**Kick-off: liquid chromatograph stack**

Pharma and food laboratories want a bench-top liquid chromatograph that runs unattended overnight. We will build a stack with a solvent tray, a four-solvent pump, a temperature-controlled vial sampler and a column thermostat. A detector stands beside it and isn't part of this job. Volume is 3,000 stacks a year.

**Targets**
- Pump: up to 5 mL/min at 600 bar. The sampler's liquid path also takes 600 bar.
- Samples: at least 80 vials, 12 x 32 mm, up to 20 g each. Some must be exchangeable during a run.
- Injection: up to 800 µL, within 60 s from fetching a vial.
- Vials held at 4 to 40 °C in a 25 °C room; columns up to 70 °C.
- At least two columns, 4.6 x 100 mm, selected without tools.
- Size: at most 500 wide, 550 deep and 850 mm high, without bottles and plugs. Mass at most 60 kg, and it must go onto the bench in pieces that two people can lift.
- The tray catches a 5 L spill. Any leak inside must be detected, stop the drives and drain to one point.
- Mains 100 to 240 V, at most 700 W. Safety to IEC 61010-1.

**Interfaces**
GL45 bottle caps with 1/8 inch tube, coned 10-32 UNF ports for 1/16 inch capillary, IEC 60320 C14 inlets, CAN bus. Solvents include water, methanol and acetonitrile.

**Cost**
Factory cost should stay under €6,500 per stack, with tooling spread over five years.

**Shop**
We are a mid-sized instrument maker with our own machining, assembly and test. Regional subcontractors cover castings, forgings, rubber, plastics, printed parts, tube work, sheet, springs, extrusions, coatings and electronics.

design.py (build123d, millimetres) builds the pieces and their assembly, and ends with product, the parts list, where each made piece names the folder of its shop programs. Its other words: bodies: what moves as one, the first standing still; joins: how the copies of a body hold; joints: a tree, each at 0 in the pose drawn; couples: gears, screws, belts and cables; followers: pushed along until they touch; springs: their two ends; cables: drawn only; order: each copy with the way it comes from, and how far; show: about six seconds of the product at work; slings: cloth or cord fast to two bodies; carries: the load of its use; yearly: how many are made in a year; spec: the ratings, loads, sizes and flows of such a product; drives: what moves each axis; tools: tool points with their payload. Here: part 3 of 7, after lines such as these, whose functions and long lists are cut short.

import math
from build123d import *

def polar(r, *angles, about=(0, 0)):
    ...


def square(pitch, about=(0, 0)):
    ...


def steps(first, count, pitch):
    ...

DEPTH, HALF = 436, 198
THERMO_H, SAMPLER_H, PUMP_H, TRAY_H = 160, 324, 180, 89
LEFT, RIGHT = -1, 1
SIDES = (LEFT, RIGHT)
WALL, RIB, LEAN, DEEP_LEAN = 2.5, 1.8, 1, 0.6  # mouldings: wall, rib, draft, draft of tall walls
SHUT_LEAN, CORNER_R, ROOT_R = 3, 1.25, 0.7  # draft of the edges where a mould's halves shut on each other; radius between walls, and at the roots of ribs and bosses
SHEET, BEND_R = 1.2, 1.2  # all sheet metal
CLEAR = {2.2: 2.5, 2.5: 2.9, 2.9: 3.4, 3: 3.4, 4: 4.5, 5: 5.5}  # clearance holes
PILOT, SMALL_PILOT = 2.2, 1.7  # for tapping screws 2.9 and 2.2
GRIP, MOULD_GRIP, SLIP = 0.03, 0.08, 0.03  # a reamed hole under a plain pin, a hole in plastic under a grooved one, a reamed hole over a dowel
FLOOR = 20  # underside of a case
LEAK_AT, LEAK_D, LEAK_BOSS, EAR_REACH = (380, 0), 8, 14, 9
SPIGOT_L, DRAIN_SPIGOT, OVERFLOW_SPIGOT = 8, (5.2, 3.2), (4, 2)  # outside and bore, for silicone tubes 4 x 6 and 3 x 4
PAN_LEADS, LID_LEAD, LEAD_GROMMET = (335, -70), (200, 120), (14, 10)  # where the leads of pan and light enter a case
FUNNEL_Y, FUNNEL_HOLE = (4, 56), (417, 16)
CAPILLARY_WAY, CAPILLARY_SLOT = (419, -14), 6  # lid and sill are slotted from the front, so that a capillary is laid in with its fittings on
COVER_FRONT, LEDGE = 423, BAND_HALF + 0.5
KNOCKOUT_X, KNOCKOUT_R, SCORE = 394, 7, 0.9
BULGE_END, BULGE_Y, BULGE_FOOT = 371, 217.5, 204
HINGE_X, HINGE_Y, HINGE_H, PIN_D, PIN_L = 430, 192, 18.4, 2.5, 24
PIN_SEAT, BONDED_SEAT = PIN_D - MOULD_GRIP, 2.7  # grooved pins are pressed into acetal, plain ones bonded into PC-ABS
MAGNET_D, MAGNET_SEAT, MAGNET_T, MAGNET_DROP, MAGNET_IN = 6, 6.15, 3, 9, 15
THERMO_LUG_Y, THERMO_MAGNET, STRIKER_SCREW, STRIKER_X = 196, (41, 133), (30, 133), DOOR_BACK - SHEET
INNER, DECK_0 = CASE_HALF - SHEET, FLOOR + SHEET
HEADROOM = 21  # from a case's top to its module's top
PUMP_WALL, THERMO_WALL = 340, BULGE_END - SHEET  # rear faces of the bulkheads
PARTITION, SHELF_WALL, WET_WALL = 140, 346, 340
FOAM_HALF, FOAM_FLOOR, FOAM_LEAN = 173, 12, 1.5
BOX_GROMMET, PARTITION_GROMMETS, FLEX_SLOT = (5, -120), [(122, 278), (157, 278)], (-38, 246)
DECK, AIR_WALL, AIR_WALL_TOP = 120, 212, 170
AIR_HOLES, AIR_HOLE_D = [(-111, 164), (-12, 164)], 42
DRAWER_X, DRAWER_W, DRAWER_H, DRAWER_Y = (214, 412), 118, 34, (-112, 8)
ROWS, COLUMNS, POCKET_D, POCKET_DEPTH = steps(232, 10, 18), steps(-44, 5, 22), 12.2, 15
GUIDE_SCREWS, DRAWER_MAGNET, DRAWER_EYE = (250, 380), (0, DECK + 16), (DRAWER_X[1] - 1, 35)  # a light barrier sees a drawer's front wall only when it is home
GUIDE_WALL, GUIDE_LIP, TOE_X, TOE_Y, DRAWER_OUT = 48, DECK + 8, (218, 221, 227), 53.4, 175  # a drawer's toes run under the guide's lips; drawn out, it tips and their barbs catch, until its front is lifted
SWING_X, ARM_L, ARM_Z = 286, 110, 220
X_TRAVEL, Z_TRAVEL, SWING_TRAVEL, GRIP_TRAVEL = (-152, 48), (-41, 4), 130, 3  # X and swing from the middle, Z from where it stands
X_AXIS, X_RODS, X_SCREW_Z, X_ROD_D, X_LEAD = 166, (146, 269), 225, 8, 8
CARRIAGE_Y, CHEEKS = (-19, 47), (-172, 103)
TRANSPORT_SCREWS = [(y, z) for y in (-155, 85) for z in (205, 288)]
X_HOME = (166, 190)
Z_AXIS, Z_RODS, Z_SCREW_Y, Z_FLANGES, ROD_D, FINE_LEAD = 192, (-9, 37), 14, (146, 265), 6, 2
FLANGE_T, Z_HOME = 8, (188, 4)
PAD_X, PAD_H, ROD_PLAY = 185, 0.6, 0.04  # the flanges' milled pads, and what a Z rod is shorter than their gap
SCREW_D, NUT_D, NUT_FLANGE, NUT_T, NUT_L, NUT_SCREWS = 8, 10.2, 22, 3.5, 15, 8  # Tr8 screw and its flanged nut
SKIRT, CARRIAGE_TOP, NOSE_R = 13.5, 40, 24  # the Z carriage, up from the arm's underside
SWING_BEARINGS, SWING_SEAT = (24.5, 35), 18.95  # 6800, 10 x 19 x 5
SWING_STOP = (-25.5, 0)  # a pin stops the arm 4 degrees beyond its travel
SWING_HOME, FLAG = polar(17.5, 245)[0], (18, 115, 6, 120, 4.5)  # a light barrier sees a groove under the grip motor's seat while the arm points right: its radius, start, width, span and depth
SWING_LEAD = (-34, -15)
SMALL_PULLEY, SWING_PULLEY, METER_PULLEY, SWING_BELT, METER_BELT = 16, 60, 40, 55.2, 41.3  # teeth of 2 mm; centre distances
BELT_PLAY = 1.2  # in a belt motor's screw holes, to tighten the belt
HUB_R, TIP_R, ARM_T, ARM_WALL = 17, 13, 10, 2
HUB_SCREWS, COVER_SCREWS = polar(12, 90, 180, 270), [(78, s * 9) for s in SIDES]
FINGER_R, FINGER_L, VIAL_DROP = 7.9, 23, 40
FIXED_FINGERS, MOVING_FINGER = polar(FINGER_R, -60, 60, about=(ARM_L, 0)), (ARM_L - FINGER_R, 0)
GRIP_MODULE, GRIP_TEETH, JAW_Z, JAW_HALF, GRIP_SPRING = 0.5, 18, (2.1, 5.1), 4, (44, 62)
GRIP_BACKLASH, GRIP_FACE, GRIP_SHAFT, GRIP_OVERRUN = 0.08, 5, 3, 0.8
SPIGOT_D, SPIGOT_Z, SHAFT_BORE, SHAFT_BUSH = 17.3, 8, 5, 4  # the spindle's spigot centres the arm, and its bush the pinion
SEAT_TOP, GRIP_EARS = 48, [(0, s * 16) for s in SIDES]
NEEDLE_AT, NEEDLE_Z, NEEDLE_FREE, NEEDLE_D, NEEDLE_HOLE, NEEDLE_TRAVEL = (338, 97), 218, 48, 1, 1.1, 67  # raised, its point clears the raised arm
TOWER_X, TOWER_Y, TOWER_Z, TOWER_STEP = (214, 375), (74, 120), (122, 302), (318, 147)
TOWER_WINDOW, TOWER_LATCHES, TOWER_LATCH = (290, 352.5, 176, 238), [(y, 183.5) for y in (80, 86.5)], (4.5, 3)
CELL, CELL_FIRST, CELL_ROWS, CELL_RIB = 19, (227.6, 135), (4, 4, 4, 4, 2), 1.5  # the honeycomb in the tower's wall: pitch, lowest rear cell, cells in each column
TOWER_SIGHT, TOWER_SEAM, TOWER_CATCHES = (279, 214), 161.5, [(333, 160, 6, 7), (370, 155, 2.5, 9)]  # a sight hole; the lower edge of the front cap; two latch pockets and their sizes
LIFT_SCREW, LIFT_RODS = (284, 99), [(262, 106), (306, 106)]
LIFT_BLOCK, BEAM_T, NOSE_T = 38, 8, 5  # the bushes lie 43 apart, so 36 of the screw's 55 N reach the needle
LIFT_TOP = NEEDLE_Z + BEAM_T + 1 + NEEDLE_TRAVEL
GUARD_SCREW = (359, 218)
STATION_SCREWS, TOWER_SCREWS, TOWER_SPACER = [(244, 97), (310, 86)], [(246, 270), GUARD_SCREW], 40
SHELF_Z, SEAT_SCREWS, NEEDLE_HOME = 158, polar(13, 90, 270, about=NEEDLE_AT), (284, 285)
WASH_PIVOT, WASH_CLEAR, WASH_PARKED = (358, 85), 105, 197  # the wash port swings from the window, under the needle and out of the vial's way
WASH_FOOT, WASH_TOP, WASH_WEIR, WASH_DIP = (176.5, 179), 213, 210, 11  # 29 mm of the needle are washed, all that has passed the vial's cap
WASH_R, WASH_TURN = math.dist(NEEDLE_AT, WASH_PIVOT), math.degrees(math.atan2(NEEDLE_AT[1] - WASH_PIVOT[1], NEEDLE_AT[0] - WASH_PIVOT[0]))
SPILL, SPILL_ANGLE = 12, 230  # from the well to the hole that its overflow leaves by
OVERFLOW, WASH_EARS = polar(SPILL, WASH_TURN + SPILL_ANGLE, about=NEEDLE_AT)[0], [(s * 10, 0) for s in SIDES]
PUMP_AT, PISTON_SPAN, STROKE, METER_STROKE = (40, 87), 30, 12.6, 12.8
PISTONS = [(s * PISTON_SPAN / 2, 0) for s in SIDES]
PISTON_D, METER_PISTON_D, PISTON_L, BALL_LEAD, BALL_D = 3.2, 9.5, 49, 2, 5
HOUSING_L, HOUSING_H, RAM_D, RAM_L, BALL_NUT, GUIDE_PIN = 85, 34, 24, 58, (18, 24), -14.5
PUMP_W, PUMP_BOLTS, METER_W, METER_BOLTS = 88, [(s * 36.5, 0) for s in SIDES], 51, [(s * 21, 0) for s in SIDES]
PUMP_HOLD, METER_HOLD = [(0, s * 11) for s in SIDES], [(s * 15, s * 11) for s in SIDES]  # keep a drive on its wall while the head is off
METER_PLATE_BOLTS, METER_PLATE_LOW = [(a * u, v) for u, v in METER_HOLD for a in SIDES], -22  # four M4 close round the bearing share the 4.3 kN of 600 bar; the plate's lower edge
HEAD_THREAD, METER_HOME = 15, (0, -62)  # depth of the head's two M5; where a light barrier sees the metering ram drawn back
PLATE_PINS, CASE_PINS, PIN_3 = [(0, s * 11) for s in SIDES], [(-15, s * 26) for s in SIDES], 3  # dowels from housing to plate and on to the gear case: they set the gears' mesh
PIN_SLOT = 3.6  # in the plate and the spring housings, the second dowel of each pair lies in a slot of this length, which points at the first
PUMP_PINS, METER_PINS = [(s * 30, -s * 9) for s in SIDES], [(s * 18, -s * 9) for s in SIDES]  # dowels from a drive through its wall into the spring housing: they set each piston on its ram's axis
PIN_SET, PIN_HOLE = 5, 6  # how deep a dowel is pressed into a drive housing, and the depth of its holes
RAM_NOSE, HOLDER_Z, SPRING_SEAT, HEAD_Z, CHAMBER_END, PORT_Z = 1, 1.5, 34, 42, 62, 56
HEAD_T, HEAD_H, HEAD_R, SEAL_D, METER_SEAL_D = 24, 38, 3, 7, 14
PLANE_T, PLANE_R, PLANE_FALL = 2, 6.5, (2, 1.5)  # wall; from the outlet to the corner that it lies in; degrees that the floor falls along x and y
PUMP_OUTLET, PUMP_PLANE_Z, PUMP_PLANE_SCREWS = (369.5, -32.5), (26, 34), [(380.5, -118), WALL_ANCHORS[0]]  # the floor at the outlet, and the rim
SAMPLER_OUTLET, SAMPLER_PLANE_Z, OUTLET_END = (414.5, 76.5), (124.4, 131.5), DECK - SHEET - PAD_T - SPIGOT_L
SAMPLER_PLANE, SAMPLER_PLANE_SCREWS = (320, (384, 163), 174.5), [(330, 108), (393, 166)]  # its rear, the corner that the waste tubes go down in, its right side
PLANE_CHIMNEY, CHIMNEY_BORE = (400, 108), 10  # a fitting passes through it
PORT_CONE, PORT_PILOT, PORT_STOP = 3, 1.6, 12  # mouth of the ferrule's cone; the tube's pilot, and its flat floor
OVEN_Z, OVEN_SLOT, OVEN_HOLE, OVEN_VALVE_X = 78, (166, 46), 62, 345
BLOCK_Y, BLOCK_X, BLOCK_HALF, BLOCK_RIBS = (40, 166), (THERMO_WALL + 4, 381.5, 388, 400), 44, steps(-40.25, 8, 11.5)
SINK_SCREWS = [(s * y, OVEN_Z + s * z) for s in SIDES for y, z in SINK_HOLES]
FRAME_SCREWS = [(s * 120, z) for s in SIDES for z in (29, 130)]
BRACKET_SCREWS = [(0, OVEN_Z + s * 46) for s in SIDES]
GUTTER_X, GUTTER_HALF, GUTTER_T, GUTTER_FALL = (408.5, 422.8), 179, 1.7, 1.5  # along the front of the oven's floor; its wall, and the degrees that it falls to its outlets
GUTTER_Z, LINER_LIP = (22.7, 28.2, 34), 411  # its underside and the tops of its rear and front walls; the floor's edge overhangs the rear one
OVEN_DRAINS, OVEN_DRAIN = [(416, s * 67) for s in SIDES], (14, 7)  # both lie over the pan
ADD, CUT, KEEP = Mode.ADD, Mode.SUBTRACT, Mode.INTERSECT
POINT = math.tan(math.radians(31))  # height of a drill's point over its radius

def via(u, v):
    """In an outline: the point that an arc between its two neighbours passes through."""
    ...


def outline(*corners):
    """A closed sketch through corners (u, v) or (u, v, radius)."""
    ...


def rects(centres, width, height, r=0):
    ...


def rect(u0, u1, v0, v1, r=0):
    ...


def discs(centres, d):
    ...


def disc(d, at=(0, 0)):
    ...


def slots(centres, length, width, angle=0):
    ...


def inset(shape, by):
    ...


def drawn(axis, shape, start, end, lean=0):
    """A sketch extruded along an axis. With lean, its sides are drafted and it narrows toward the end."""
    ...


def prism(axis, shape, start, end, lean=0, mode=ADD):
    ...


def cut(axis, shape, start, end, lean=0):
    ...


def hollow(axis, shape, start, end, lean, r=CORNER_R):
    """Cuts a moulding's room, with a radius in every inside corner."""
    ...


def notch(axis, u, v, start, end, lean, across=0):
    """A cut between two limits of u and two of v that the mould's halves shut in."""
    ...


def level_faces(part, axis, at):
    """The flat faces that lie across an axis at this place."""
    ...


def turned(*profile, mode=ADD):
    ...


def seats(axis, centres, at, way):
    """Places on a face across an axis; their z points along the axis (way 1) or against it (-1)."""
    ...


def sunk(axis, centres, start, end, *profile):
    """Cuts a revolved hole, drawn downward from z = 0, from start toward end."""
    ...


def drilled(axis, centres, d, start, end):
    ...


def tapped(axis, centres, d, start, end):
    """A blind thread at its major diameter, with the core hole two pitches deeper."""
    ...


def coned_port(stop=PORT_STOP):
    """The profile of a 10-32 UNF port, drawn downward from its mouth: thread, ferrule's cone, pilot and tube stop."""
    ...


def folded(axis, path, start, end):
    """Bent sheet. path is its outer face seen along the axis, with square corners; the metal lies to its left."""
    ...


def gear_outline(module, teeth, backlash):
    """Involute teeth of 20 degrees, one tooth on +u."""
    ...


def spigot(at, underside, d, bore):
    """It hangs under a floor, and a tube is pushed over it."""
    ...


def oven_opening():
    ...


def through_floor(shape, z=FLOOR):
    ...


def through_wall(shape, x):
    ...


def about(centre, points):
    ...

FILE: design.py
def make_oven_liner():
    back, low, high = BULGE_END + WALL, FLOOR + WALL + 0.7, THERMO_H - HEADROOM - 2
    with BuildPart() as liner:
        prism("x", rect(-190, 190, low, high, 3), COVER_FRONT, back, 0.5)
        cut("x", rects([(0, OVEN_Z)], 354, 2 * BLOCK_HALF + 4, 3), COVER_FRONT, BLOCK_X[1] - 0.3, FOAM_LEAN)
        cut("x", oven_opening(), BLOCK_X[1], back, FOAM_LEAN)
        notch("x", (FUNNEL_HOLE[1] + 2, STRIKER_SCREW[0] + 9), (high - 10.5, high + 1), COVER_FRONT, back, 0.5)
        cut("x", rects([(y, high) for y in (CAPILLARY_WAY[1], FUNNEL_HOLE[1])], 8, 34), COVER_FRONT, COVER_FRONT - 10, SHUT_LEAN)
        notch("x", (-GUTTER_HALF - 1.4, GUTTER_HALF + 1.4), (FLOOR, GUTTER_Z[2] + 1), COVER_FRONT, LINER_LIP, 0.5)  # the gutter's place
        notch("x", (-GUTTER_HALF - 0.3, GUTTER_HALF + 0.3), (FLOOR, GUTTER_Z[1] + 0.1), LINER_LIP, GUTTER_X[0], 0.5)
        cut("x", discs(FRAME_SCREWS + BRACKET_SCREWS + SINK_SCREWS, 7), back, back + 3)
    return liner.part


# ================================================================ what leads a leak to a pan
def gutter_floor(low):
    """Seen from the front: all that lies over a floor which falls from the middle and from both ends to the outlets."""
    outlet, end, slope = OVEN_DRAINS[1][1], GUTTER_HALF + 1, math.tan(math.radians(GUTTER_FALL))
    return outline(*[(y, low + abs(abs(y) - outlet) * slope) for y in (-end, -outlet, 0, outlet, end)], (end, OVEN_Z), (-end, OVEN_Z))


def make_oven_gutter():
    """Sealed to the liner with silicone; it takes all that runs off the oven's floor."""
    (rear, front), (low, back_top, top), (long, wide), spout = GUTTER_X, GUTTER_Z, OVEN_DRAIN, FLOOR + 0.3
    plan = rect(rear, front, -GUTTER_HALF, GUTTER_HALF)
    with BuildPart() as trough:
        prism("z", inset(plan, GUTTER_T), top, low, DEEP_LEAN)
        prism("x", gutter_floor(low + GUTTER_T), rear, front, mode=KEEP)
    with BuildPart() as gutter:
        prism("z", plan, top, low, DEEP_LEAN)
        prism("x", gutter_floor(low), rear, front, mode=KEEP)
        add(trough.part, mode=CUT)
        cut("y", outline((rear - 1, back_top), (LINER_LIP + 0.1, back_top), (LINER_LIP + 0.5, top), (rear - 1, top)), -HALF, HALF)
        prism("z", slots(OVEN_DRAINS, long + 3, wide + 3, 90), low + 1, spout, LEAN)
        cut("z", slots(OVEN_DRAINS, long, wide, 90), low + 2 * GUTTER_T, spout, LEAN)
    return gutter.part


def leak_floor(outlet, level, side):
    """The plane of a floor that falls to its outlet from behind and from one side."""
    along, across = (math.tan(math.radians(angle)) for angle in PLANE_FALL)
    return Plane((*outlet, level), z_dir=(along, -side * across, 1))


def leak_plane(plan, widest, narrowest, floor, posts=()):
    """A tray on a skirt, between two levels. posts: what stands under its floor."""
    inside, (foot, rim) = inset(plan, PLANE_T), sorted((widest, narrowest))
    prism("z", plan, widest, narrowest, DEEP_LEAN)
    basin = drawn("z", inside, rim, foot, DEEP_LEAN).split(floor, Keep.TOP).solid()
    add(basin.fillet(ROOT_R, basin.faces().filter_by(floor).edges()), mode=CUT)
    under = drawn("z", inside - posts if posts else inside, foot, rim, DEEP_LEAN).split(floor.offset(-PLANE_T), Keep.BOTTOM).solid()
    add(under.fillet(ROOT_R, under.faces().filter_by(floor).edges()), mode=CUT)


def make_pump_leak_plane():
    """Under the ports of degassers, mixing valve and damper; it drips into the pan."""
    (x, y), (level, rim), (ear, anchor), flange = PUMP_OUTLET, PUMP_PLANE_Z, PUMP_PLANE_SCREWS, DECK_0 + SHEET
    rear, front, left, right = PUMP_WALL + SHEET, x + PLANE_R, 2 - INNER, y + PLANE_R
    with BuildPart() as tray:
        leak_plane(outline((rear, left, 3), (front, left, 3), (front, right, PLANE_R), (rear, right, 3)), DECK_0, rim, leak_floor(PUMP_OUTLET, level, LEFT))
        cut("z", rect(PUMP_WALL, PUMP_WALL + 20.5, PAN_LEADS[1] + 13.5, 0), DECK_0, flange, 3)  # the bulkhead's foot
        cut("z", rect(PUMP_WALL, rear + PLANE_T + 0.6, PAN_LEADS[1] - 9, 0), DECK_0, flange + 1.4, 3)  # its bend, and the grommet
        prism("z", slots([ear], 18, 9) & rect(front - 1, DEPTH, left, right), DECK_0, DECK_0 + PLANE_T, LEAN)
        prism("z", slots([(anchor[0], anchor[1] - 4)], 17, 9, 90) & rect(rear, front, right - 1, 0), flange, flange + PLANE_T, LEAN)
        cut("z", discs(PUMP_PLANE_SCREWS, CLEAR[2.9]), DECK_0, flange + PLANE_T)
        prism("z", disc(7.4, PUMP_OUTLET), level - 1, DECK_0 + 0.3, LEAN)  # a drip edge, over the opening in the case's floor
        cut("z", disc(5, PUMP_OUTLET), level + 1, DECK_0, LEAN)
    return tray.part


def make_sampler_leak_plane():
    """Under needle seat, injection valve, metering head and wash pump; a tube leads from it to the pan. The column's capillary leaves by its chimney."""
    (x, y), (level, rim), (rear, step, right), (d, bore) = SAMPLER_OUTLET, SAMPLER_PLANE_Z, SAMPLER_PLANE, DRAIN_SPIGOT
    front, left, wall, side = x + PLANE_R, y - PLANE_R, WET_WALL + SHEET, TOWER_Y[1] + 0.5
    plan = outline((rear, left, 3), (front, left, PLANE_R), (front, right, 3), (step[0], right, 3), (*step, 1), (wall, step[1], 3), (wall, side, 0.4), (rear, side, 3))
    with BuildPart() as tray:
        leak_plane(plan, rim, DECK, leak_floor(SAMPLER_OUTLET, level, RIGHT), discs(SAMPLER_PLANE_SCREWS, 6.5))
        cut("z", rect(WET_WALL, WET_WALL + 22.5, side + 0.3, HALF), DECK, DECK + 2 * SHEET + 0.2, 3)  # the wet wall's foot
        cut("z", discs(SAMPLER_PLANE_SCREWS, PILOT + 0.1), DECK, DECK + 5.9, 0.5)
        prism("z", disc(CHIMNEY_BORE + 2 * PLANE_T, PLANE_CHIMNEY), level + 0.5, rim, LEAN)
        cut("z", disc(CHIMNEY_BORE, PLANE_CHIMNEY), DECK, rim, LEAN)
        prism("z", disc(d, SAMPLER_OUTLET), level - 1, OUTLET_END, DEEP_LEAN)
        cut("z", disc(bore, SAMPLER_OUTLET), level + 1, OUTLET_END, 0.5)
    return tray.part


# ================================================================ vial drawers and arm
def make_vial_drawer():
    """50 places, cooled from below; it straddles its guide one way round only, and its magnet holds it against the air wall."""
    (rear, front), half, top = DRAWER_X, DRAWER_W / 2, DECK + DRAWER_H
    places = [(x, y) for x in ROWS for y in COLUMNS]
    (heel, barb, tip), toe_top = TOE_X, GUIDE_LIP - 1.3
    with BuildPart() as pocket:
        turned((0, 0), (POCKET_D + 2.9, 0), (POCKET_D + 0.5, -1.2), (POCKET_D, -POCKET_DEPTH, ROOT_R), (0, -POCKET_DEPTH))
        prism("z", outline(*polar(POCKET_D / 2 + 0.9, 60, 180, 300)), 0, -POCKET_DEPTH, 0.5)  # its corners leave three fine grooves
    with BuildPart() as apron:
        prism("x", outline((3 - half, DECK), (half - 3, DECK), (half - 3.3, DECK + 16), (22, DECK + 16), via(0, DECK + 25), (-22, DECK + 16), (3.3 - half, DECK + 16)), front - 1, front + 1)
        prism("z", rect(rear, front + 0.8, -half, half), DECK, top, DEEP_LEAN, KEEP)
    with BuildPart() as drawer:
        prism("z", rect(rear, front, -half, half, 2), DECK, top, DEEP_LEAN)
        add(apron.part)
        hollow("z", rect(rear + 2.2, front - 2.2, 2.2 - half, half - 2.2), DECK, top - 2.2, DEEP_LEAN)
        prism("z", discs(places, POCKET_D + 3.7), top - 2.2, top - POCKET_DEPTH - 1.6, LEAN)
        fillet(level_faces(drawer, "z", top - 2.2)[0].inner_wires().edges(), ROOT_R)
        add([place * pocket.part for place in seats("z", places, top, 1)], mode=CUT)
        cut("z", discs(places, 6), top - POCKET_DEPTH, top - POCKET_DEPTH - 1.6)
        cut("z", outline((rear - 1, 0.8 - half), (heel, 1.9 - half), (heel, half - 1.9), (rear - 1, half - 0.8)), DECK, DECK + 11, SHUT_LEAN)  # its chamfered mouth passes over the guide
        for s in SIDES:
            notch("z", (heel - 1.6, tip + 1.6), (s * (TOE_Y - 1.4), s * (half - 1.8)), top, toe_top, DEEP_LEAN)  # frees the toe from the mould
            prism("z", rect(heel, tip, s * TOE_Y, s * (half - 1)), toe_top, toe_top - WALL, LEAN)
            prism("z", rect(heel, barb, s * (TOE_Y + 1), s * (half - 1)), toe_top, toe_top + 1, LEAN)
        y, z = DRAWER_MAGNET
        prism("z", rects([(rear + 3, y)], 3, 10), top - 2.2, DECK + 11, DEEP_LEAN)
        cut("x", outline((y - 4, DECK), (y + 4, DECK), (y + 3.1, z), via(y, z + 3.1), (y - 3.1, z)), rear - 1, AIR_WALL + SHEET + MAGNET_T)
        cut("x", outline((-22, DECK - 1), via(0, DECK + 15), (22, DECK - 1)), front - 3, front + 1)  # finger grip
    return drawer.part


def barrier_screw(at, way=1):
    return at[0] + way * EAR_REACH, at[1]


def barrier_holes(at, way=1):
    return disc(5, at) + disc(PILOT, barrier_screw(at, way))


def make_transport_frame():
    """Back plate and two cheeks, between which the X rods run."""
    back, left, right, low, high = PARTITION + SHEET, CHEEKS[0] - SHEET, CHEEKS[1] + SHEET, X_RODS[0] - 14, SAMPLER_H - HEADROOM - 6
    tip = X_AXIS + 26
    with BuildPart() as frame:
        folded("z", [(tip, right), (back, right), (back, left), (tip, left)], low, high)
        through_wall(discs(AIR_HOLES, AIR_HOLE_D), back)
        through_wall(slots([FLEX_SLOT], 36, 14), back)
        through_wall(discs(TRANSPORT_SCREWS, CLEAR[2.9]), back)
        cut("y", discs([(X_AXIS, z) for z in X_RODS], CLEAR[4]), left, right)
        cut("y", disc(22.2, (X_AXIS, X_SCREW_Z)) + discs(square(31, (X_AXIS, X_SCREW_Z)), CLEAR[3]), CHEEKS[1], right)  # NEMA 17
        cut("y", barrier_holes(X_HOME), left, CHEEKS[0])
    return frame.part


def rod(d, length, thread):
    """A ground guide rod, tapped at both ends."""
    with BuildPart() as bar:
        turned((0, 0), (d - 1, 0), (d, 0.5), (d, length - 0.5), (d - 1, length), (0, length))
        tapped("z", [(0, 0)], thread, 0, 2.5 * thread)
        tapped("z", [(0, 0)], thread, length, length - 2.5 * thread)
    return bar.part


def make_x_rod():
    return rod(X_ROD_D, CHEEKS[1] - CHEEKS[0], 4)


def make_z_rod():
    return rod(ROD_D, Z_FLANGES[1] - Z_FLANGES[0] - ROD_PLAY, 3)


def make_needle_rod():
    return rod(ROD_D, LIFT_TOP - DECK - SHEET, 3)


def sleeve(bore, outside, length, edge=0.3):
    with BuildPart() as tube:
        turned((bore, 0), (outside - 2 * edge, 0), (outside, edge), (outside, length - edge), (outside - 2 * edge, length), (bore, length))
    return tube.part

X_STOP, X_STOP_BORE = CHEEKS[1] - X_TRAVEL[1] - CARRIAGE_Y[1] - 1, X_ROD_D - 0.1  # it is backed by the cheek
Z_STOP = ARM_Z + Z_TRAVEL[0] + SKIRT - 1 - Z_FLANGES[0]


def make_x_stop():
    return sleeve(X_STOP_BORE, 12, X_STOP)


def make_z_stop():
    return sleeve(ROD_D + 0.1, 9, Z_STOP)


def x_carriage_section(stock=0):
    """stock: left on the two pads, which are milled to the Z rods' length."""
    (low, high), (floor, roof), x, nut = X_RODS, Z_FLANGES, X_AXIS, X_SCREW_Z
    return outline((x - 8, floor - FLANGE_T, 4), (Z_AXIS + 18, floor - FLANGE_T, 1), (Z_AXIS + 18, floor + stock), (PAD_X, floor + stock), (PAD_X, floor - PAD_H),
                   (x + 8, floor - PAD_H, 1), (x + 8, low + 9, 3), (x + 3, low + 9, 1.5),
                   (x + 3, nut - 12, 1.5), (x + 9, nut - 12, 3), (x + 9, nut + 12, 3), (x + 3, nut + 12, 1.5), (x + 3, high - 9, 1.5), (x + 8, high - 9, 2), (x + 8, roof + PAD_H, 1),
                   (PAD_X, roof + PAD_H), (PAD_X, roof - stock), (Z_AXIS + 6, roof - stock), (Z_AXIS + 6, roof + FLANGE_T, 1), (x + 8, roof + FLANGE_T, 1), (x + 8, high + 9, 3), (x - 8, high + 9, 4), (x - 8, high - 9, 3), (x - 3, high - 9, 1.5),
                   (x - 3, nut + 12, 1.5), (x - 9, nut + 12, 3), (x - 9, nut - 12, 3), (x - 3, nut - 12, 1.5), (x - 3, low + 9, 1.5), (x - 8, low + 9, 3))


Z_MOTOR_SCREWS = square(26, (Z_AXIS, Z_SCREW_Y))[2:]  # NEMA 14
X_NUT_SCREWS = [(X_AXIS, X_SCREW_Z + s * NUT_SCREWS) for s in SIDES]


def make_x_carriage():
    """A length of aluminium profile: it runs on the X rods and holds the Z rods between its flanges."""
    (left, right), (floor, roof) = CARRIAGE_Y, Z_FLANGES
    with BuildPart() as carriage:
        prism("y", x_carriage_section(), left, right)
        cut("y", discs([(X_AXIS, z) for z in X_RODS], X_ROD_D + 2), left, right)
        cut("y", disc(NUT_D + 0.2, (X_AXIS, X_SCREW_Z)), left, right)
        tapped("y", X_NUT_SCREWS, 3, right, right - 8)
        cut("z", discs([(Z_AXIS, y) for y in Z_RODS], CLEAR[3]), floor - FLANGE_T, roof + FLANGE_T)
        cut("z", disc(22, (Z_AXIS, Z_SCREW_Y)) + discs(Z_MOTOR_SCREWS, CLEAR[3]), floor - FLANGE_T, floor)
        cut("z", barrier_holes(Z_HOME, -1), roof, roof + FLANGE_T)
    return carriage.part


Z_BUSHES = [(Z_AXIS - SWING_X, y) for y in Z_RODS]
Z_NUT = (Z_AXIS - SWING_X, Z_SCREW_Y)
Z_NUT_SCREWS = [(Z_NUT[0], Z_NUT[1] + s * NUT_SCREWS) for s in SIDES]
SWING_MOTOR_SCREWS = square(23, (-SWING_BELT, 0))  # NEMA 11


def make_z_carriage(stock=0):
    """Reaches forward from the Z rods over the drawers; the swing's belt lies in its skirt. Drawn about the swing axis. stock: left in the seats that are bored after moulding."""
    (left, right), rear, under = CARRIAGE_Y, Z_NUT[0] - 11, CARRIAGE_TOP - 3
    neck = rear + 27
    plan = outline((rear, left, 4), (neck, left), (-30, -NOSE_R), (0, -NOSE_R), via(NOSE_R, 0), (0, NOSE_R), (neck, NOSE_R, 3), (neck, right, 4), (rear, right, 4))
    with BuildPart() as carriage:
        prism("z", plan, SKIRT, CARRIAGE_TOP, LEAN)
        hollow("z", inset(plan, 2.2), SKIRT, under, LEAN, 1)
        prism("z", disc(25, (0, 0)), under, SWING_BEARINGS[0], LEAN)
        fillet(level_faces(carriage, "z", under)[0].inner_wires().edges(), ROOT_R)
        prism("z", discs(Z_BUSHES, 13) + disc(15.5, Z_NUT) + discs(Z_NUT_SCREWS, 7) + disc(8.4, SWING_STOP), under, SKIRT, DEEP_LEAN)
        for z in SWING_BEARINGS:
            cut("z", disc(SWING_SEAT - stock), z, z + 5)
        cut("z", disc(17), SWING_BEARINGS[0], SWING_BEARINGS[1], LEAN)
        cut("z", discs(Z_BUSHES, ROD_D + 1.2), SKIRT, CARRIAGE_TOP, 0.5)
        for z in (SKIRT, CARRIAGE_TOP - 3):
            cut("z", discs(Z_BUSHES, ROD_D + 2 - stock), z, z + 3)
        cut("z", disc(NUT_D + 0.5, Z_NUT), SKIRT, CARRIAGE_TOP, 0.5)
        cut("z", discs(Z_NUT_SCREWS, PILOT + 0.1), SKIRT, SKIRT + 8, 0.5)
        cut("z", disc(4.3, SWING_STOP), SKIRT, under, 0.5)
        cut("z", barrier_holes(SWING_HOME, -1) + disc(5, SWING_LEAD), under, CARRIAGE_TOP)
        cut("z", slots([(-SWING_BELT, 0)], 22.2 + BELT_PLAY, 22.2) + slots(SWING_MOTOR_SCREWS, CLEAR[2.5] + BELT_PLAY, CLEAR[2.5]), under, CARRIAGE_TOP)
    return carriage.part


def make_swing_spindle():
    """Hollow, for the grip motor's shaft"""
    foot, seat, top = ARM_T + ARM_WALL, SWING_BEARINGS[0], SEAT_TOP - 1
    with BuildPart() as spindle:
        turned((SHAFT_BORE, SPIGOT_Z), (SPIGOT_D - 1, SPIGOT_Z), (SPIGOT_D, SPIGOT_Z + 0.5), (SPIGOT_D, foot), (29.4, foot), (30, foot + 0.3), (30, foot + 3), (12, foot + 3), (12, seat), (10, seat),
               (10, top - 0.5), (9, top), (SHAFT_BORE, top))
        cut("z", discs(HUB_SCREWS, CLEAR[3]), foot, foot + 3)
    return spindle.part


def make_grip_motor_seat():
    """Set on the spindle's top; it holds the bearings together and carries the grip motor."""
    with BuildPart() as seat:
        turned((10, CARRIAGE_TOP), (12.6, CARRIAGE_TOP), (12.6, CARRIAGE_TOP + 1.5), (39, CARRIAGE_TOP + 1.5), (40, CARRIAGE_TOP + 2), (40, SEAT_TOP - 0.5), (39, SEAT_TOP), (10, SEAT_TOP))
        cut("z", discs(GRIP_EARS, 3), CARRIAGE_TOP, SEAT_TOP)
        cut("x", disc(3, (0, SEAT_TOP - 3.3)), 0, 20)
        cut("z", arc_slots(FLAG[0], FLAG[1:2], *FLAG[2:4]), CARRIAGE_TOP, CARRIAGE_TOP + FLAG[4])
    return seat.part


def arm_plan(gap=0):
    hub, tip, slant = HUB_R - gap, TIP_R - gap, 90 - math.degrees(math.asin((HUB_R - TIP_R) / ARM_L))
    (a, b), (c, d) = polar(hub, slant, -slant), polar(tip, slant, -slant, about=(ARM_L, 0))
    return outline(a, via(-hub, 0), b, d, via(ARM_L + tip, 0), c)


def tip_seam(start, end):
    """The seam round the gripper's head."""
    cut("z", rects([(ARM_L - 16, s * (TIP_R + 1.1)) for s in SIDES], 0.6, 2.2), start, end, 0.5)


def make_arm():
    """A shallow trough, drawn along +x from the swing axis; the needle passes through its tip."""
    floor = ARM_WALL
    with BuildPart() as arm:
        prism("z", arm_plan(), ARM_T, 0, LEAN)
        fillet(arm.edges().group_by(Axis.Z)[0], 1.5)
        tip_seam(0, ARM_T)
        bosses = [slots(polar(FINGER_R + 3, angle, about=(ARM_L, 0)), 12, 6, angle) for angle in (-60, 60)] + [slots(polar(15, angle), 12.6, 6.6, angle) for angle in (90, 180, 270)]
        hollow("z", arm_plan(ARM_WALL), ARM_T, floor, LEAN, ROOT_R)
        prism("z", arm_plan(ARM_WALL / 2) & (Sketch() + bosses), ARM_T, floor, -LEAN)
        prism("z", rects([(59, s * (JAW_HALF + 0.9)) for s in SIDES], 74, 1.6), floor, floor + 3)  # the jaw's track
        prism("z", rect(GRIP_SPRING[0] - 3, GRIP_SPRING[0], -1.9, 1.9), floor, floor + 3)  # the spring's seat
        cut("z", discs(HUB_SCREWS, CLEAR[3] + 0.2), 0, ARM_T, 0.5)
        cut("z", discs(FIXED_FINGERS, BONDED_SEAT), 0, ARM_T)
        cut("z", discs(FIXED_FINGERS, PIN_D + 0.5), ARM_T, 6.5, LEAN)
        cut("z", discs(COVER_SCREWS, CLEAR[2.2]) + disc(4, (ARM_L, 0)), 0, floor)
        cut("z", slots([(MOVING_FINGER[0] - (GRIP_TRAVEL - GRIP_OVERRUN) / 2, 0)], GRIP_TRAVEL + GRIP_OVERRUN + PIN_D, PIN_D + 0.2), 0, floor)
    return arm.part


def make_arm_cover():
    top = ARM_T + ARM_WALL
    with BuildPart() as cover:
        prism("z", arm_plan(), ARM_T, top, LEAN)
        fillet(cover.edges().group_by(Axis.Z)[-1], 1)
        tip_seam(top, ARM_T)
        prism("z", rects([(27, 0), (80, 0)], 16, 1.6), ARM_T, JAW_Z[1] + 0.1, LEAN)  # keep the jaw down
        prism("z", rects([(sum(GRIP_SPRING) / 2, 0)], 22, 1.6), ARM_T, ARM_WALL + 4.2, LEAN)  # and the spring
        prism("z", discs(COVER_SCREWS, 4.8), ARM_T, ARM_WALL, LEAN)
        cut("z", discs(COVER_SCREWS, SMALL_PILOT + 0.05), ARM_WALL, ARM_T + 0.5, 0.5)
        cut("z", disc(SPIGOT_D + 0.3) + disc(4, (ARM_L, 0)) + discs(HUB_SCREWS, CLEAR[3]), ARM_T, top)
    return cover.part


def make_jaw():
    """A rack that slides in the arm and carries the third finger"""
    m, line = GRIP_MODULE, -GRIP_MODULE * GRIP_TEETH / 2
    slope, half = math.tan(math.radians(20)), math.pi * m / 4 - GRIP_BACKLASH
    teeth = [(x + s * (half - slope * rise), line + rise) for x in steps(5 * math.pi * m, 8, -math.pi * m) for s, rise in ((1, -1.25 * m), (1, m), (-1, m), (-1, -1.25 * m))]
    with BuildPart() as jaw:
        prism("z", outline((-5, line - 3.1), (16, line - 3.1), (19, -JAW_HALF), (MOVING_FINGER[0] - 4, -JAW_HALF), (MOVING_FINGER[0], -2), (MOVING_FINGER[0], 2), (MOVING_FINGER[0] - 4, JAW_HALF),
                           (10, JAW_HALF), (10, line - 1.25 * m), *teeth, (-5, line - 1.25 * m)), *JAW_Z)
        prism("z", disc(5.8, MOVING_FINGER), JAW_Z[0], ARM_T - 1, LEAN)
        cut("z", rect(GRIP_SPRING[0] - 3.6, GRIP_SPRING[1], -2.1, 2.1), *JAW_Z)
        cut("z", disc(PIN_SEAT, MOVING_FINGER), JAW_Z[0], ARM_T)
    return jaw.part


def make_grip_pinion():
    with BuildPart() as pinion:
        prism("z", gear_outline(GRIP_MODULE, GRIP_TEETH, GRIP_BACKLASH), 0, GRIP_FACE)
        cut("z", disc(GRIP_SHAFT - GRIP), 0, GRIP_FACE)
    return pinion.part


def coil(outside, wire, length):
    with BuildPart() as spring:
        prism("z", disc(outside) - disc(outside - 2 * wire), 0, length)
    return spring.part


GRIP_COIL = (4, 0.35, GRIP_SPRING[1] - GRIP_SPRING[0])  # outside, wire, fitted length
PISTON_COIL = (14.6, 1.2, SPRING_SEAT - HOLDER_Z - 2.5)
METER_COIL = (18.5, 2, PISTON_COIL[2])  # it draws the sample: 43 N are left at the end of the stroke, against 22 N of seal and suction


def make_grip_spring():
    return coil(*GRIP_COIL)


# ================================================================ needle station
LIFT_MOTOR_SCREWS = square(26, LIFT_SCREW)[::2]  # NEMA 14
LIFT = [(x - NEEDLE_AT[0], y - NEEDLE_AT[1]) for x, y in (LIFT_SCREW, *LIFT_RODS)]  # screw and rods, from the needle
LIFT_NUT_SCREWS = [(LIFT[0][0] + s * NUT_SCREWS, LIFT[0][1]) for s in SIDES]


def make_needle_frame():
    """A channel for the lift, with a shelf for the seat"""
    wall, near, rear, front = TOWER_Y[1], TOWER_Y[0] + 5, STATION_SCREWS[0][0] - 8, TOWER_STEP[0] - 2
    with BuildPart() as frame:
        folded("x", [(near, DECK), (wall, DECK), (wall, LIFT_TOP + SHEET), (near + 16, LIFT_TOP + SHEET)], rear, front)
        prism("y", rect(front, TOWER_X[1] - 4, SHELF_Z + 8, NEEDLE_Z - 8) + rect(GUARD_SCREW[0] - 6, TOWER_X[1] - 4, NEEDLE_Z - 9, GUARD_SCREW[1] + 6), wall - SHEET, wall)
        folded("x", [(near, SHELF_Z), (wall, SHELF_Z), (wall, SHELF_Z + 12)], front + 6, TOWER_X[1] - 4)
        cut("z", discs(LIFT_RODS, CLEAR[3]), DECK, LIFT_TOP + SHEET)
        through_floor(disc(22.2, LIFT_SCREW) + discs(LIFT_MOTOR_SCREWS, CLEAR[3]) + discs(STATION_SCREWS, PILOT), DECK)
        through_floor(seat_hole() + discs([OVERFLOW, WASH_PIVOT], 6) + discs(SEAT_SCREWS, PILOT) + discs(about(WASH_PIVOT, WASH_EARS), CLEAR[2.5]), SHELF_Z)
        cut("y", discs(TOWER_SCREWS, CLEAR[3]) + barrier_holes(NEEDLE_HOME), wall - SHEET, wall)
    return frame.part


def lift_plan():
    (x, y), (rear, side), (front, _) = LIFT
    return outline((rear - 7, side + 7, 5), (rear - 7, side - 7, 4), (x - 10, y - 12, 6), (x + 10, y - 12, 6), (front + 7, side - 7, 4), (front + 7, side + 7, 5))


def needle_arm_plan():
    (x, y), (rear, side), (front, _) = LIFT
    return outline((rear - 7, side + 7, 5), (rear - 7, side - 7, 4), (x - 10, y - 12, 6), (x + 10, y - 12, 6), (front, -5, 6), (7, -5, 3), (7, 5, 3), (front + 20, 5, 6), (front + 7, side + 7, 5))


HEAD_BAR, HEAD_ENDS, HEAD_STEP, HEAD_SCREWS = 8, (-18.5, 13.5), -3, [(-14.5, 0), (-6.5, 0)]  # the needle's head: its bar, ends and step
NEEDLE_PORT = (0, NOSE_T + HEAD_BAR / 2)


def make_needle_arm():
    """Drawn about the needle, up from the beam's underside"""
    with BuildPart() as arm:
        prism("z", needle_arm_plan(), 0, BEAM_T)
        prism("z", lift_plan() & needle_arm_plan(), -LIFT_BLOCK, 0)
        cut("z", rect(HEAD_ENDS[0] - 0.5, HEAD_ENDS[1], -20, 20), NOSE_T, BEAM_T)
        cut("z", discs(LIFT[1:], ROD_D + 2) + disc(NUT_D + 0.2, LIFT[0]), -LIFT_BLOCK, BEAM_T)
        tapped("z", LIFT_NUT_SCREWS, 3, -LIFT_BLOCK, 8 - LIFT_BLOCK)
        cut("z", disc(NEEDLE_HOLE) + discs(HEAD_SCREWS, 3), 0, NOSE_T)
    return arm.part


NEEDLE_BORE, NEEDLE_TOP, NEEDLE_SOCKET, HEAD_PASSAGE = 0.2, NOSE_T + 3, 1.05, 0.5
NEEDLE_TIP, NEEDLE_POINT, SEAT_BORE = 0.4, 1, 0.5  # the point wedges into the seat's bore, where 600 bar lift it with 12 N


def make_needle():
    with BuildPart() as needle:
        turned((NEEDLE_BORE, -NEEDLE_FREE), (NEEDLE_TIP, -NEEDLE_FREE), (NEEDLE_D, NEEDLE_POINT - NEEDLE_FREE), (NEEDLE_D, NEEDLE_TOP), (NEEDLE_BORE, NEEDLE_TOP))
    return needle.part


def make_needle_head():
    """The needle butts in its socket and is laser-welded all round; the sample loop is screwed into its port"""
    rear, front = HEAD_ENDS
    with BuildPart() as head:
        prism("x", rects([NEEDLE_PORT], HEAD_BAR, HEAD_BAR), rear, front)
        cut("z", rect(rear, HEAD_STEP, -HEAD_BAR, HEAD_BAR), BEAM_T, NOSE_T + HEAD_BAR)
        cut("z", discs(HEAD_SCREWS, CLEAR[3]), NOSE_T, BEAM_T)
        sunk("x", [NEEDLE_PORT], front, rear, *coned_port())
        drilled("x", [NEEDLE_PORT], PASSAGE, front - PORT_STOP, -0.3)
        cut("z", disc(NEEDLE_SOCKET), NOSE_T, NEEDLE_TOP)
        cut("z", disc(HEAD_PASSAGE), NEEDLE_TOP, NEEDLE_PORT[1])
    return head.part


SEAT_Z, SEAT_D, SEAT_FLANGE, SEAT_PLAY = SHELF_Z + SHEET, 8.8, (12, 171, 172.5), 1  # the needle pushes the seat down by its play
SEAT_FLATS, SEAT_SLIDE = 7, 0.25  # two flats slide in the shelf's hole with this play, and hold the seat while its fitting is tightened
SEAT_LIP = NEEDLE_Z - NEEDLE_FREE + NEEDLE_POINT * (SEAT_BORE - NEEDLE_TIP) / (NEEDLE_D - NEEDLE_TIP)
INSERT_D, INSERT_L, CAP_TOP = 1.59, 2, 175
SEAT_MOUTH = SEAT_LIP - INSERT_L - PORT_STOP
SEAT_COIL = (11.5, 1.2, SEAT_FLANGE[1] - SEAT_Z)  # it presses the seat on the needle with 25 N


def seat_outside():
    d, low, top = SEAT_FLANGE
    return [(SEAT_D - 0.6, SEAT_MOUTH), (SEAT_D, SEAT_MOUTH + 0.3), (SEAT_D, low), (d, low), (d, top - 0.3), (d - 0.6, top)]


def seat_hole():
    return disc(SEAT_D + SEAT_SLIDE, NEEDLE_AT) & rects([NEEDLE_AT], SEAT_FLATS + SEAT_SLIDE, 2 * SEAT_D)


def seat_funnel():
    return [(NEEDLE_HOLE + 2.4, SEAT_FLANGE[2]), (NEEDLE_HOLE, SEAT_FLANGE[2] - 1.2)]


def make_needle_seat():
    """It floats on its spring. A funnel leads the needle to the PEEK insert, which the capillary's end clamps in the port"""
    top = SEAT_FLANGE[2]
    with BuildPart() as seat:
        turned((0, SEAT_MOUTH), *seat_outside(), *seat_funnel(), (NEEDLE_HOLE, SEAT_LIP), (0, SEAT_LIP))
        cut("z", rects([(s * SEAT_FLATS, 0) for s in SIDES], SEAT_FLATS, SEAT_D), SEAT_MOUTH, SEAT_Z + SEAT_PLAY)  # the flats' ends stop it on the shelf
        sunk("z", [(0, 0)], SEAT_MOUTH, top, *coned_port(PORT_STOP + INSERT_L))
    return seat.part


def make_seat_spring():
    return coil(*SEAT_COIL)


def make_seat_cap():
    """Keeps the seat down and gives the vial a dry floor; its cup takes the wash port's overflow."""
    floor, roof = SEAT_Z + WALL, SEAT_FLANGE[2] + SEAT_PLAY
    with BuildPart() as cap:
        prism("z", slots([NEEDLE_AT], 34, 9, 90), SEAT_Z, floor)
        prism("z", disc(17.4, NEEDLE_AT) + disc(10.6, OVERFLOW), SEAT_Z, CAP_TOP, LEAN)
        cut("z", disc(SEAT_FLANGE[0] + 0.9, NEEDLE_AT), SEAT_Z, roof, LEAN)
        cut("z", disc(5, NEEDLE_AT), roof, CAP_TOP)
        cut("z", disc(7, OVERFLOW), CAP_TOP, floor, LEAN)
        spigot(OVERFLOW, SEAT_Z, *OVERFLOW_SPIGOT)
        cut("z", discs(SEAT_SCREWS, CLEAR[2.9]), SEAT_Z, floor)
    return cap.part


WASH_HUB, WASH_SHAFT, WASH_FLAT = (162, 170), 3, 1  # the hub's D hole from and to; the motor's shaft, and its flat from the axis
BARB_AT, BARB_FACE, BARB_STEM, BARB_BORE = (0, WASH_FOOT[1] + 2.5), WASH_R - 8, (2.5, 4), 1.4  # the feed, at the bottom of the well


def wash_feed():
    """The room of the hose barb's stem, and the passage from it to the well."""
    return drawn("x", disc(BARB_STEM[0] - MOULD_GRIP, BARB_AT), BARB_FACE, BARB_FACE + BARB_STEM[1]) + drawn("x", disc(BARB_BORE, BARB_AT), BARB_FACE, WASH_R)


def make_wash_port():
    """A deep well on a swinging arm, drawn along +x from its pivot. Fed from below, it spills over a weir and down a shaft; parked, its wing shields the needle."""
    (low, floor), well, wide = WASH_FOOT, (WASH_R, 0), 8.2

    def toward_spill(start, end, width):
        return slots(polar((start + end) / 2, SPILL_ANGLE, about=well), end - start + width, width, SPILL_ANGLE)

    with BuildPart() as port:
        prism("z", slots([(WASH_R / 2 + 1.5, 0)], WASH_R + 13, 10) + toward_spill(0, SPILL, 9), low, floor)
        prism("z", disc(9), low, WASH_HUB[0], LEAN)
        prism("z", toward_spill(0, SPILL, wide) + rect(7, WASH_R + 5, 2, 4.3), floor, WASH_TOP, 0.5)
        prism("z", rect(BARB_FACE, WASH_R, -2.8, 2.8), floor, floor + 5.5, LEAN)
        cut("z", disc(4.6, well) + toward_spill(6, SPILL, 4.4), WASH_TOP, floor, 0.5)
        cut("z", toward_spill(1, 5, 3), WASH_TOP, WASH_WEIR)
        cut("z", discs(polar(SPILL - 0.2, SPILL_ANGLE, about=well), 3.2), floor, low)
        cut("z", disc(WASH_SHAFT - MOULD_GRIP) & rect(-2, 2, -2, WASH_FLAT - MOULD_GRIP / 2), *WASH_HUB)
        cut("z", disc(5), floor, WASH_HUB[1], LEAN)
        add(wash_feed(), mode=CUT)
    return port.part


def make_tower_cover():
    """The black wall beside the drawers and the needle's tower; the arm reaches in through its window."""
    (rear, front), (face, open_side), (low, high), (step_x, step_z) = TOWER_X, TOWER_Y, TOWER_Z, TOWER_STEP
    rim, edge = open_side - SHEET, TOWER_WINDOW[1]
    corners = [(rear, low), (step_x, low), (step_x, step_z), (front, step_z, 2), (front, high, 2), (rear, high)]
    cells = [(x, z + k % 2 * CELL / 2) for k, x in enumerate(steps(CELL_FIRST[0], len(CELL_ROWS), CELL * math.sqrt(3) / 2)) for z in steps(CELL_FIRST[1], CELL_ROWS[k], CELL)]
    with BuildSketch() as honeycomb:
        with Locations(*cells):
            RegularPolygon((CELL - CELL_RIB) / 2, 6, major_radius=False)
    with BuildPart() as cover:
        prism("y", outline(*corners), rim, face, DEEP_LEAN)
        hollow("y", inset(outline(*corners[:3], *[(x, z, WALL + 2.5) for x, z, *_ in corners[3:]]), WALL), rim, face + WALL, DEEP_LEAN, 1)
        cut("y", rect(rear + WALL + 0.5, step_x + 5, low - 5, step_z + 8), rim, face + WALL, SHUT_LEAN)  # open below
        prism("y", discs(TOWER_SCREWS, 7), face + WALL, rim - TOWER_SPACER, LEAN)
        cut("y", discs(TOWER_SCREWS, CLEAR[3]), face, rim - TOWER_SPACER)
        cut("y", rect(*TOWER_WINDOW, 2), face, face + WALL)
        cut("y", disc(15, TOWER_SIGHT), face, face + WALL)
        cut("y", honeycomb.sketch + disc(22, (front - 14, 255)) + [rects([(x, z)], wide, tall) for x, z, wide, tall in TOWER_CATCHES], face, face + 0.8)
        cut("y", rect(edge - 3, edge - 3 + SCORE, TOWER_SEAM, TOWER_WINDOW[2] + 1) + rect(edge - 3, front + 1, TOWER_SEAM, TOWER_SEAM + SCORE), face, face + 0.8)
        notch("y", (front - 6, front + 1), (171.5, 192.5), rim, NEEDLE_AT[1] - 6, LEAN, across=1)  # shows the needle
        notch("y", (front - 1.4, front + 1), (161, 175), rim, NEEDLE_AT[1] - 7, LEAN, across=1)
        cut("x", rects(TOWER_LATCHES, *TOWER_LATCH), front - 2 * WALL, front)
        cut("y", rect(NEEDLE_AT[0] - 9.5, WASH_PIVOT[0] + 10.5, step_z - 3, step_z + 8), rim, face + WALL, SHUT_LEAN)  # the seat's capillary, the overflow and the wash port's motor
    return cover.part


def make_vial_guard():
    """The white strip and foot at the tower's window."""
    face, (_, edge, low, high) = TOWER_Y[0], TOWER_WINDOW
    with BuildPart() as guard:
        prism("y", rect(edge + 0.5, edge + 13, low - 3, high + 2, 1), face, face - 2)
        prism("y", rect(edge - 6, edge + 12, low - 3, low), face, face - 8, LEAN)
        cut("y", disc(CLEAR[3], GUARD_SCREW), face, face - 2)
    return guard.part


# ================================================================ rams and pistons of pump and metering unit, along +z
BEARING_SEAT = (26, 16)  # two angular contact bearings 7000, 10 x 26 x 8
CUP_D, CUP_RIM, CUP_FOCUS = 3.5, 0.1, BALL_D / 2 * math.hypot(1, POINT)  # the ball lies between two drilled cones; its centre from their points
BALL_Z = HOLDER_Z + CUP_RIM + CUP_D / 2 * POINT - CUP_FOCUS


def ram_slot(at, stroke):
    return slots([(at[0], GUIDE_PIN)], stroke + 4.1, 4.1, 90)


def housing_section(width):
    return rects([(0, 0)], width, HOUSING_H, 4)


def drive_housing(width, rams, strokes, bolts, hold, pins, plate_bolts):
    prism("z", housing_section(width), -HOUSING_L, 0)
    cut("z", discs(rams, RAM_D), -HOUSING_L, 0)
    cut("z", discs(rams, BEARING_SEAT[0]), -HOUSING_L, BEARING_SEAT[1] - HOUSING_L)
    for at, stroke in zip(rams, strokes):
        cut("y", ram_slot(at, stroke), 0, HOUSING_H / 2)  # keeps the ram from turning, and ends its stroke
    tapped("z", bolts, 5, 0, -HEAD_THREAD)
    tapped("z", hold, 3, 0, -6)
    drilled("z", pins, PIN_3 - GRIP, 0, -PIN_HOLE)
    tapped("z", plate_bolts, 4, -HOUSING_L, 10 - HOUSING_L)


def make_pump_drive_housing():
    with BuildPart() as housing:
        drive_housing(PUMP_W, PISTONS, (STROKE, STROKE / 2), PUMP_BOLTS, PUMP_HOLD, PUMP_PINS, PUMP_BOLTS)
        drilled("z", PLATE_PINS, PIN_3 - GRIP, -HOUSING_L, PIN_HOLE - HOUSING_L)
    return housing.part


def make_metering_drive_housing():
    with BuildPart() as housing:
        drive_housing(METER_W, [(0, 0)], (METER_STROKE,), METER_BOLTS, METER_HOLD, METER_PINS, METER_PLATE_BOLTS)
        cut("y", disc(5, METER_HOME), -HOUSING_H / 2, 0)
        tapped("y", [barrier_screw(METER_HOME)], 3, -HOUSING_H / 2, 5.5 - HOUSING_H / 2)
    return housing.part


def make_ram():
    """The screw's nut is bonded in against a shoulder; it pushes the piston's holder through a ball."""
    d, (nut_d, nut_l) = RAM_D - 0.05, BALL_NUT
    with BuildPart() as ram:
        turned((0, RAM_NOSE), (11, RAM_NOSE), (12, RAM_NOSE - 0.5), (12, -10), (d - 1, -10), (d, -10.5), (d, 0.5 - RAM_L), (d - 1, -RAM_L), (nut_d + GRIP, -RAM_L), (nut_d + GRIP, nut_l - RAM_L), (0, nut_l - RAM_L))
        drilled("z", [(0, 0)], 11, nut_l - RAM_L, -19)
        drilled("z", [(0, 0)], BALL_D - GRIP, RAM_NOSE, BALL_Z - CUP_FOCUS + (BALL_D - GRIP) / 2 * POINT)
        drilled("y", [(0, GUIDE_PIN)], 4 - GRIP, RAM_D / 2, 4.5)
    return ram.part


PISTON_SEAT, PISTON_GRIP = (3.5, 8.5), 0.01  # from and to, in its holder; interference


def holder_profile(bore, spring):
    (floor, top), flange, spigot = PISTON_SEAT, spring[0] + 0.4, spring[0] - 2 * spring[1] - 0.4
    return [(0, CUP_RIM + CUP_D / 2 * POINT), (CUP_D, CUP_RIM), (CUP_D, 0), (flange - 0.6, 0), (flange, 0.3), (flange, 2.5), (spigot, 2.5), (spigot, top - 1), (spigot - 0.8, top), (bore, top), (bore, floor), (0, floor)]


def holder(piston_d, spring):
    """The ram's ball bears in its hardened cup."""
    with BuildPart() as foot:
        turned(*holder_profile(piston_d - PISTON_GRIP, spring))
    return foot.part


def make_piston_holder():
    return holder(PISTON_D, PISTON_COIL)


def make_metering_holder():
    return holder(METER_PISTON_D, METER_COIL)


def make_piston_spring():
    return coil(*PISTON_COIL)


def make_metering_spring():
    return coil(*METER_COIL)


def make_piston_guide():
    return sleeve(PISTON_D + 0.1, SEAL_D - GRIP, 7)


def make_metering_guide():
    return sleeve(METER_PISTON_D + 0.1, METER_SEAL_D - GRIP, 7)


def pump_section():
    return rects([(0, 0)], PUMP_W, HEAD_H, HEAD_R)


def metering_section():
    return disc(METER_W + 1) & rects([(0, 0)], 2 * METER_W, METER_FLATS)


SPRING_BORE, METER_SPRING_BORE = 16, 20
WEEP_D, WEEP_Z = 4, SPRING_SEAT - 2.5  # what passes a worn seal drips out here, toward the leak sensor, before it reaches the drive


def dowel_slot(pins):
    """For the second dowel; it points at the first."""
    (u0, v0), (u1, v1) = pins
    return slots(pins[1:], PIN_SLOT, PIN_3 + SLIP, math.degrees(math.atan2(v1 - v0, u1 - u0)))


def spring_housing(section, pistons, bore, piston_d, seal_d, bolts, hold, pins):
    with BuildPart() as housing:
        prism("z", section, SHEET, HEAD_Z)
        cut("z", discs(pistons, bore), SHEET, SPRING_SEAT)
        cut("z", discs(hold, 6.5), SHEET, SHEET + 3)
        drilled("z", pins[:1], PIN_3 + SLIP, SHEET, PIN_HOLE)
        cut("z", dowel_slot(pins), SHEET, PIN_HOLE)
        cut("z", discs(pistons, piston_d + 0.8), SPRING_SEAT, HEAD_Z)
        cut("z", discs(pistons, seal_d), HEAD_Z - 5, HEAD_Z)
        cut("z", discs(bolts, CLEAR[5]), SHEET, HEAD_Z)
        cut("y", discs([(u, WEEP_Z) for u, _ in pistons], WEEP_D), -HEAD_H / 2, 1 - bore / 2)
    return housing.part


def make_pump_spring_housing():
    return spring_housing(pump_section(), PISTONS, SPRING_BORE, PISTON_D, SEAL_D, PUMP_BOLTS, PUMP_HOLD, PUMP_PINS)


def make_metering_spring_housing():
    return spring_housing(metering_section(), [(0, 0)], METER_SPRING_BORE, METER_PISTON_D, METER_SEAL_D, METER_BOLTS, METER_HOLD, METER_PINS)


VALVE_THREAD_L, VALVE_SEAT, PASSAGE = 8.5, 10.5, 1  # a check valve's M10 x 1, the flat floor that its cap seals on; the passage behind a tube stop
GLAND, LEAD_IN = 5, (0.8, 60)  # a seal's gland; its mouth is wider than the free lips by a cone of this angle


def gland(pistons, d):
    wider, angle = LEAD_IN
    sunk("z", pistons, HEAD_Z, HEAD_Z + GLAND, (0, 0), (d + wider, 0), (d, -wider / 2 / math.tan(math.radians(angle / 2))), (d, -GLAND), (0, -GLAND))


def capillary_port(at, face):
    """Along y, with its passage to the chamber."""
    sunk("y", [at], face, 0, *coned_port())
    cut("y", disc(PASSAGE, at), face, 0)


def valve_port(at, face):
    sunk("y", [at], face, 0, (0, 0), (10, 0), (10, -VALVE_THREAD_L), (9, -VALVE_THREAD_L), (9, -VALVE_SEAT), (0, -VALVE_SEAT))
    cut("y", disc(2, at), face, 0)


def make_pump_head():
    """Two chambers in series: in at the bottom of each, out at the top."""
    (first, _), (second, _) = PISTONS
    with BuildPart() as head:
        prism("z", pump_section(), HEAD_Z, HEAD_Z + HEAD_T)
        gland(PISTONS, SEAL_D)
        drilled("z", PISTONS, PISTON_D + 0.3, HEAD_Z, CHAMBER_END - 0.5)
        cut("z", discs(PUMP_BOLTS, CLEAR[5]), HEAD_Z, HEAD_Z + HEAD_T)
        cut("z", discs(PUMP_BOLTS, 10), HEAD_Z + HEAD_T - 5, HEAD_Z + HEAD_T)
        for x, face in ((first, -1), (first, 1), (second, 1)):
            valve_port((x, PORT_Z), face * HEAD_H / 2)
        capillary_port((second, PORT_Z), -HEAD_H / 2)
    return head.part


METER_FLANGE, METER_BOSS, METER_BOSS_R, METER_FLATS, METER_END = 10, 32.5, 13, 36, 69
METER_FLOOR = 61  # the chamber's flat end, 0.6 before the piston at the end of its stroke
METER_PORTS = {"in": (METER_FLOOR - 1, -1), "out": (HEAD_Z + GLAND + 2, 1)}  # where along the chamber, and below or above it
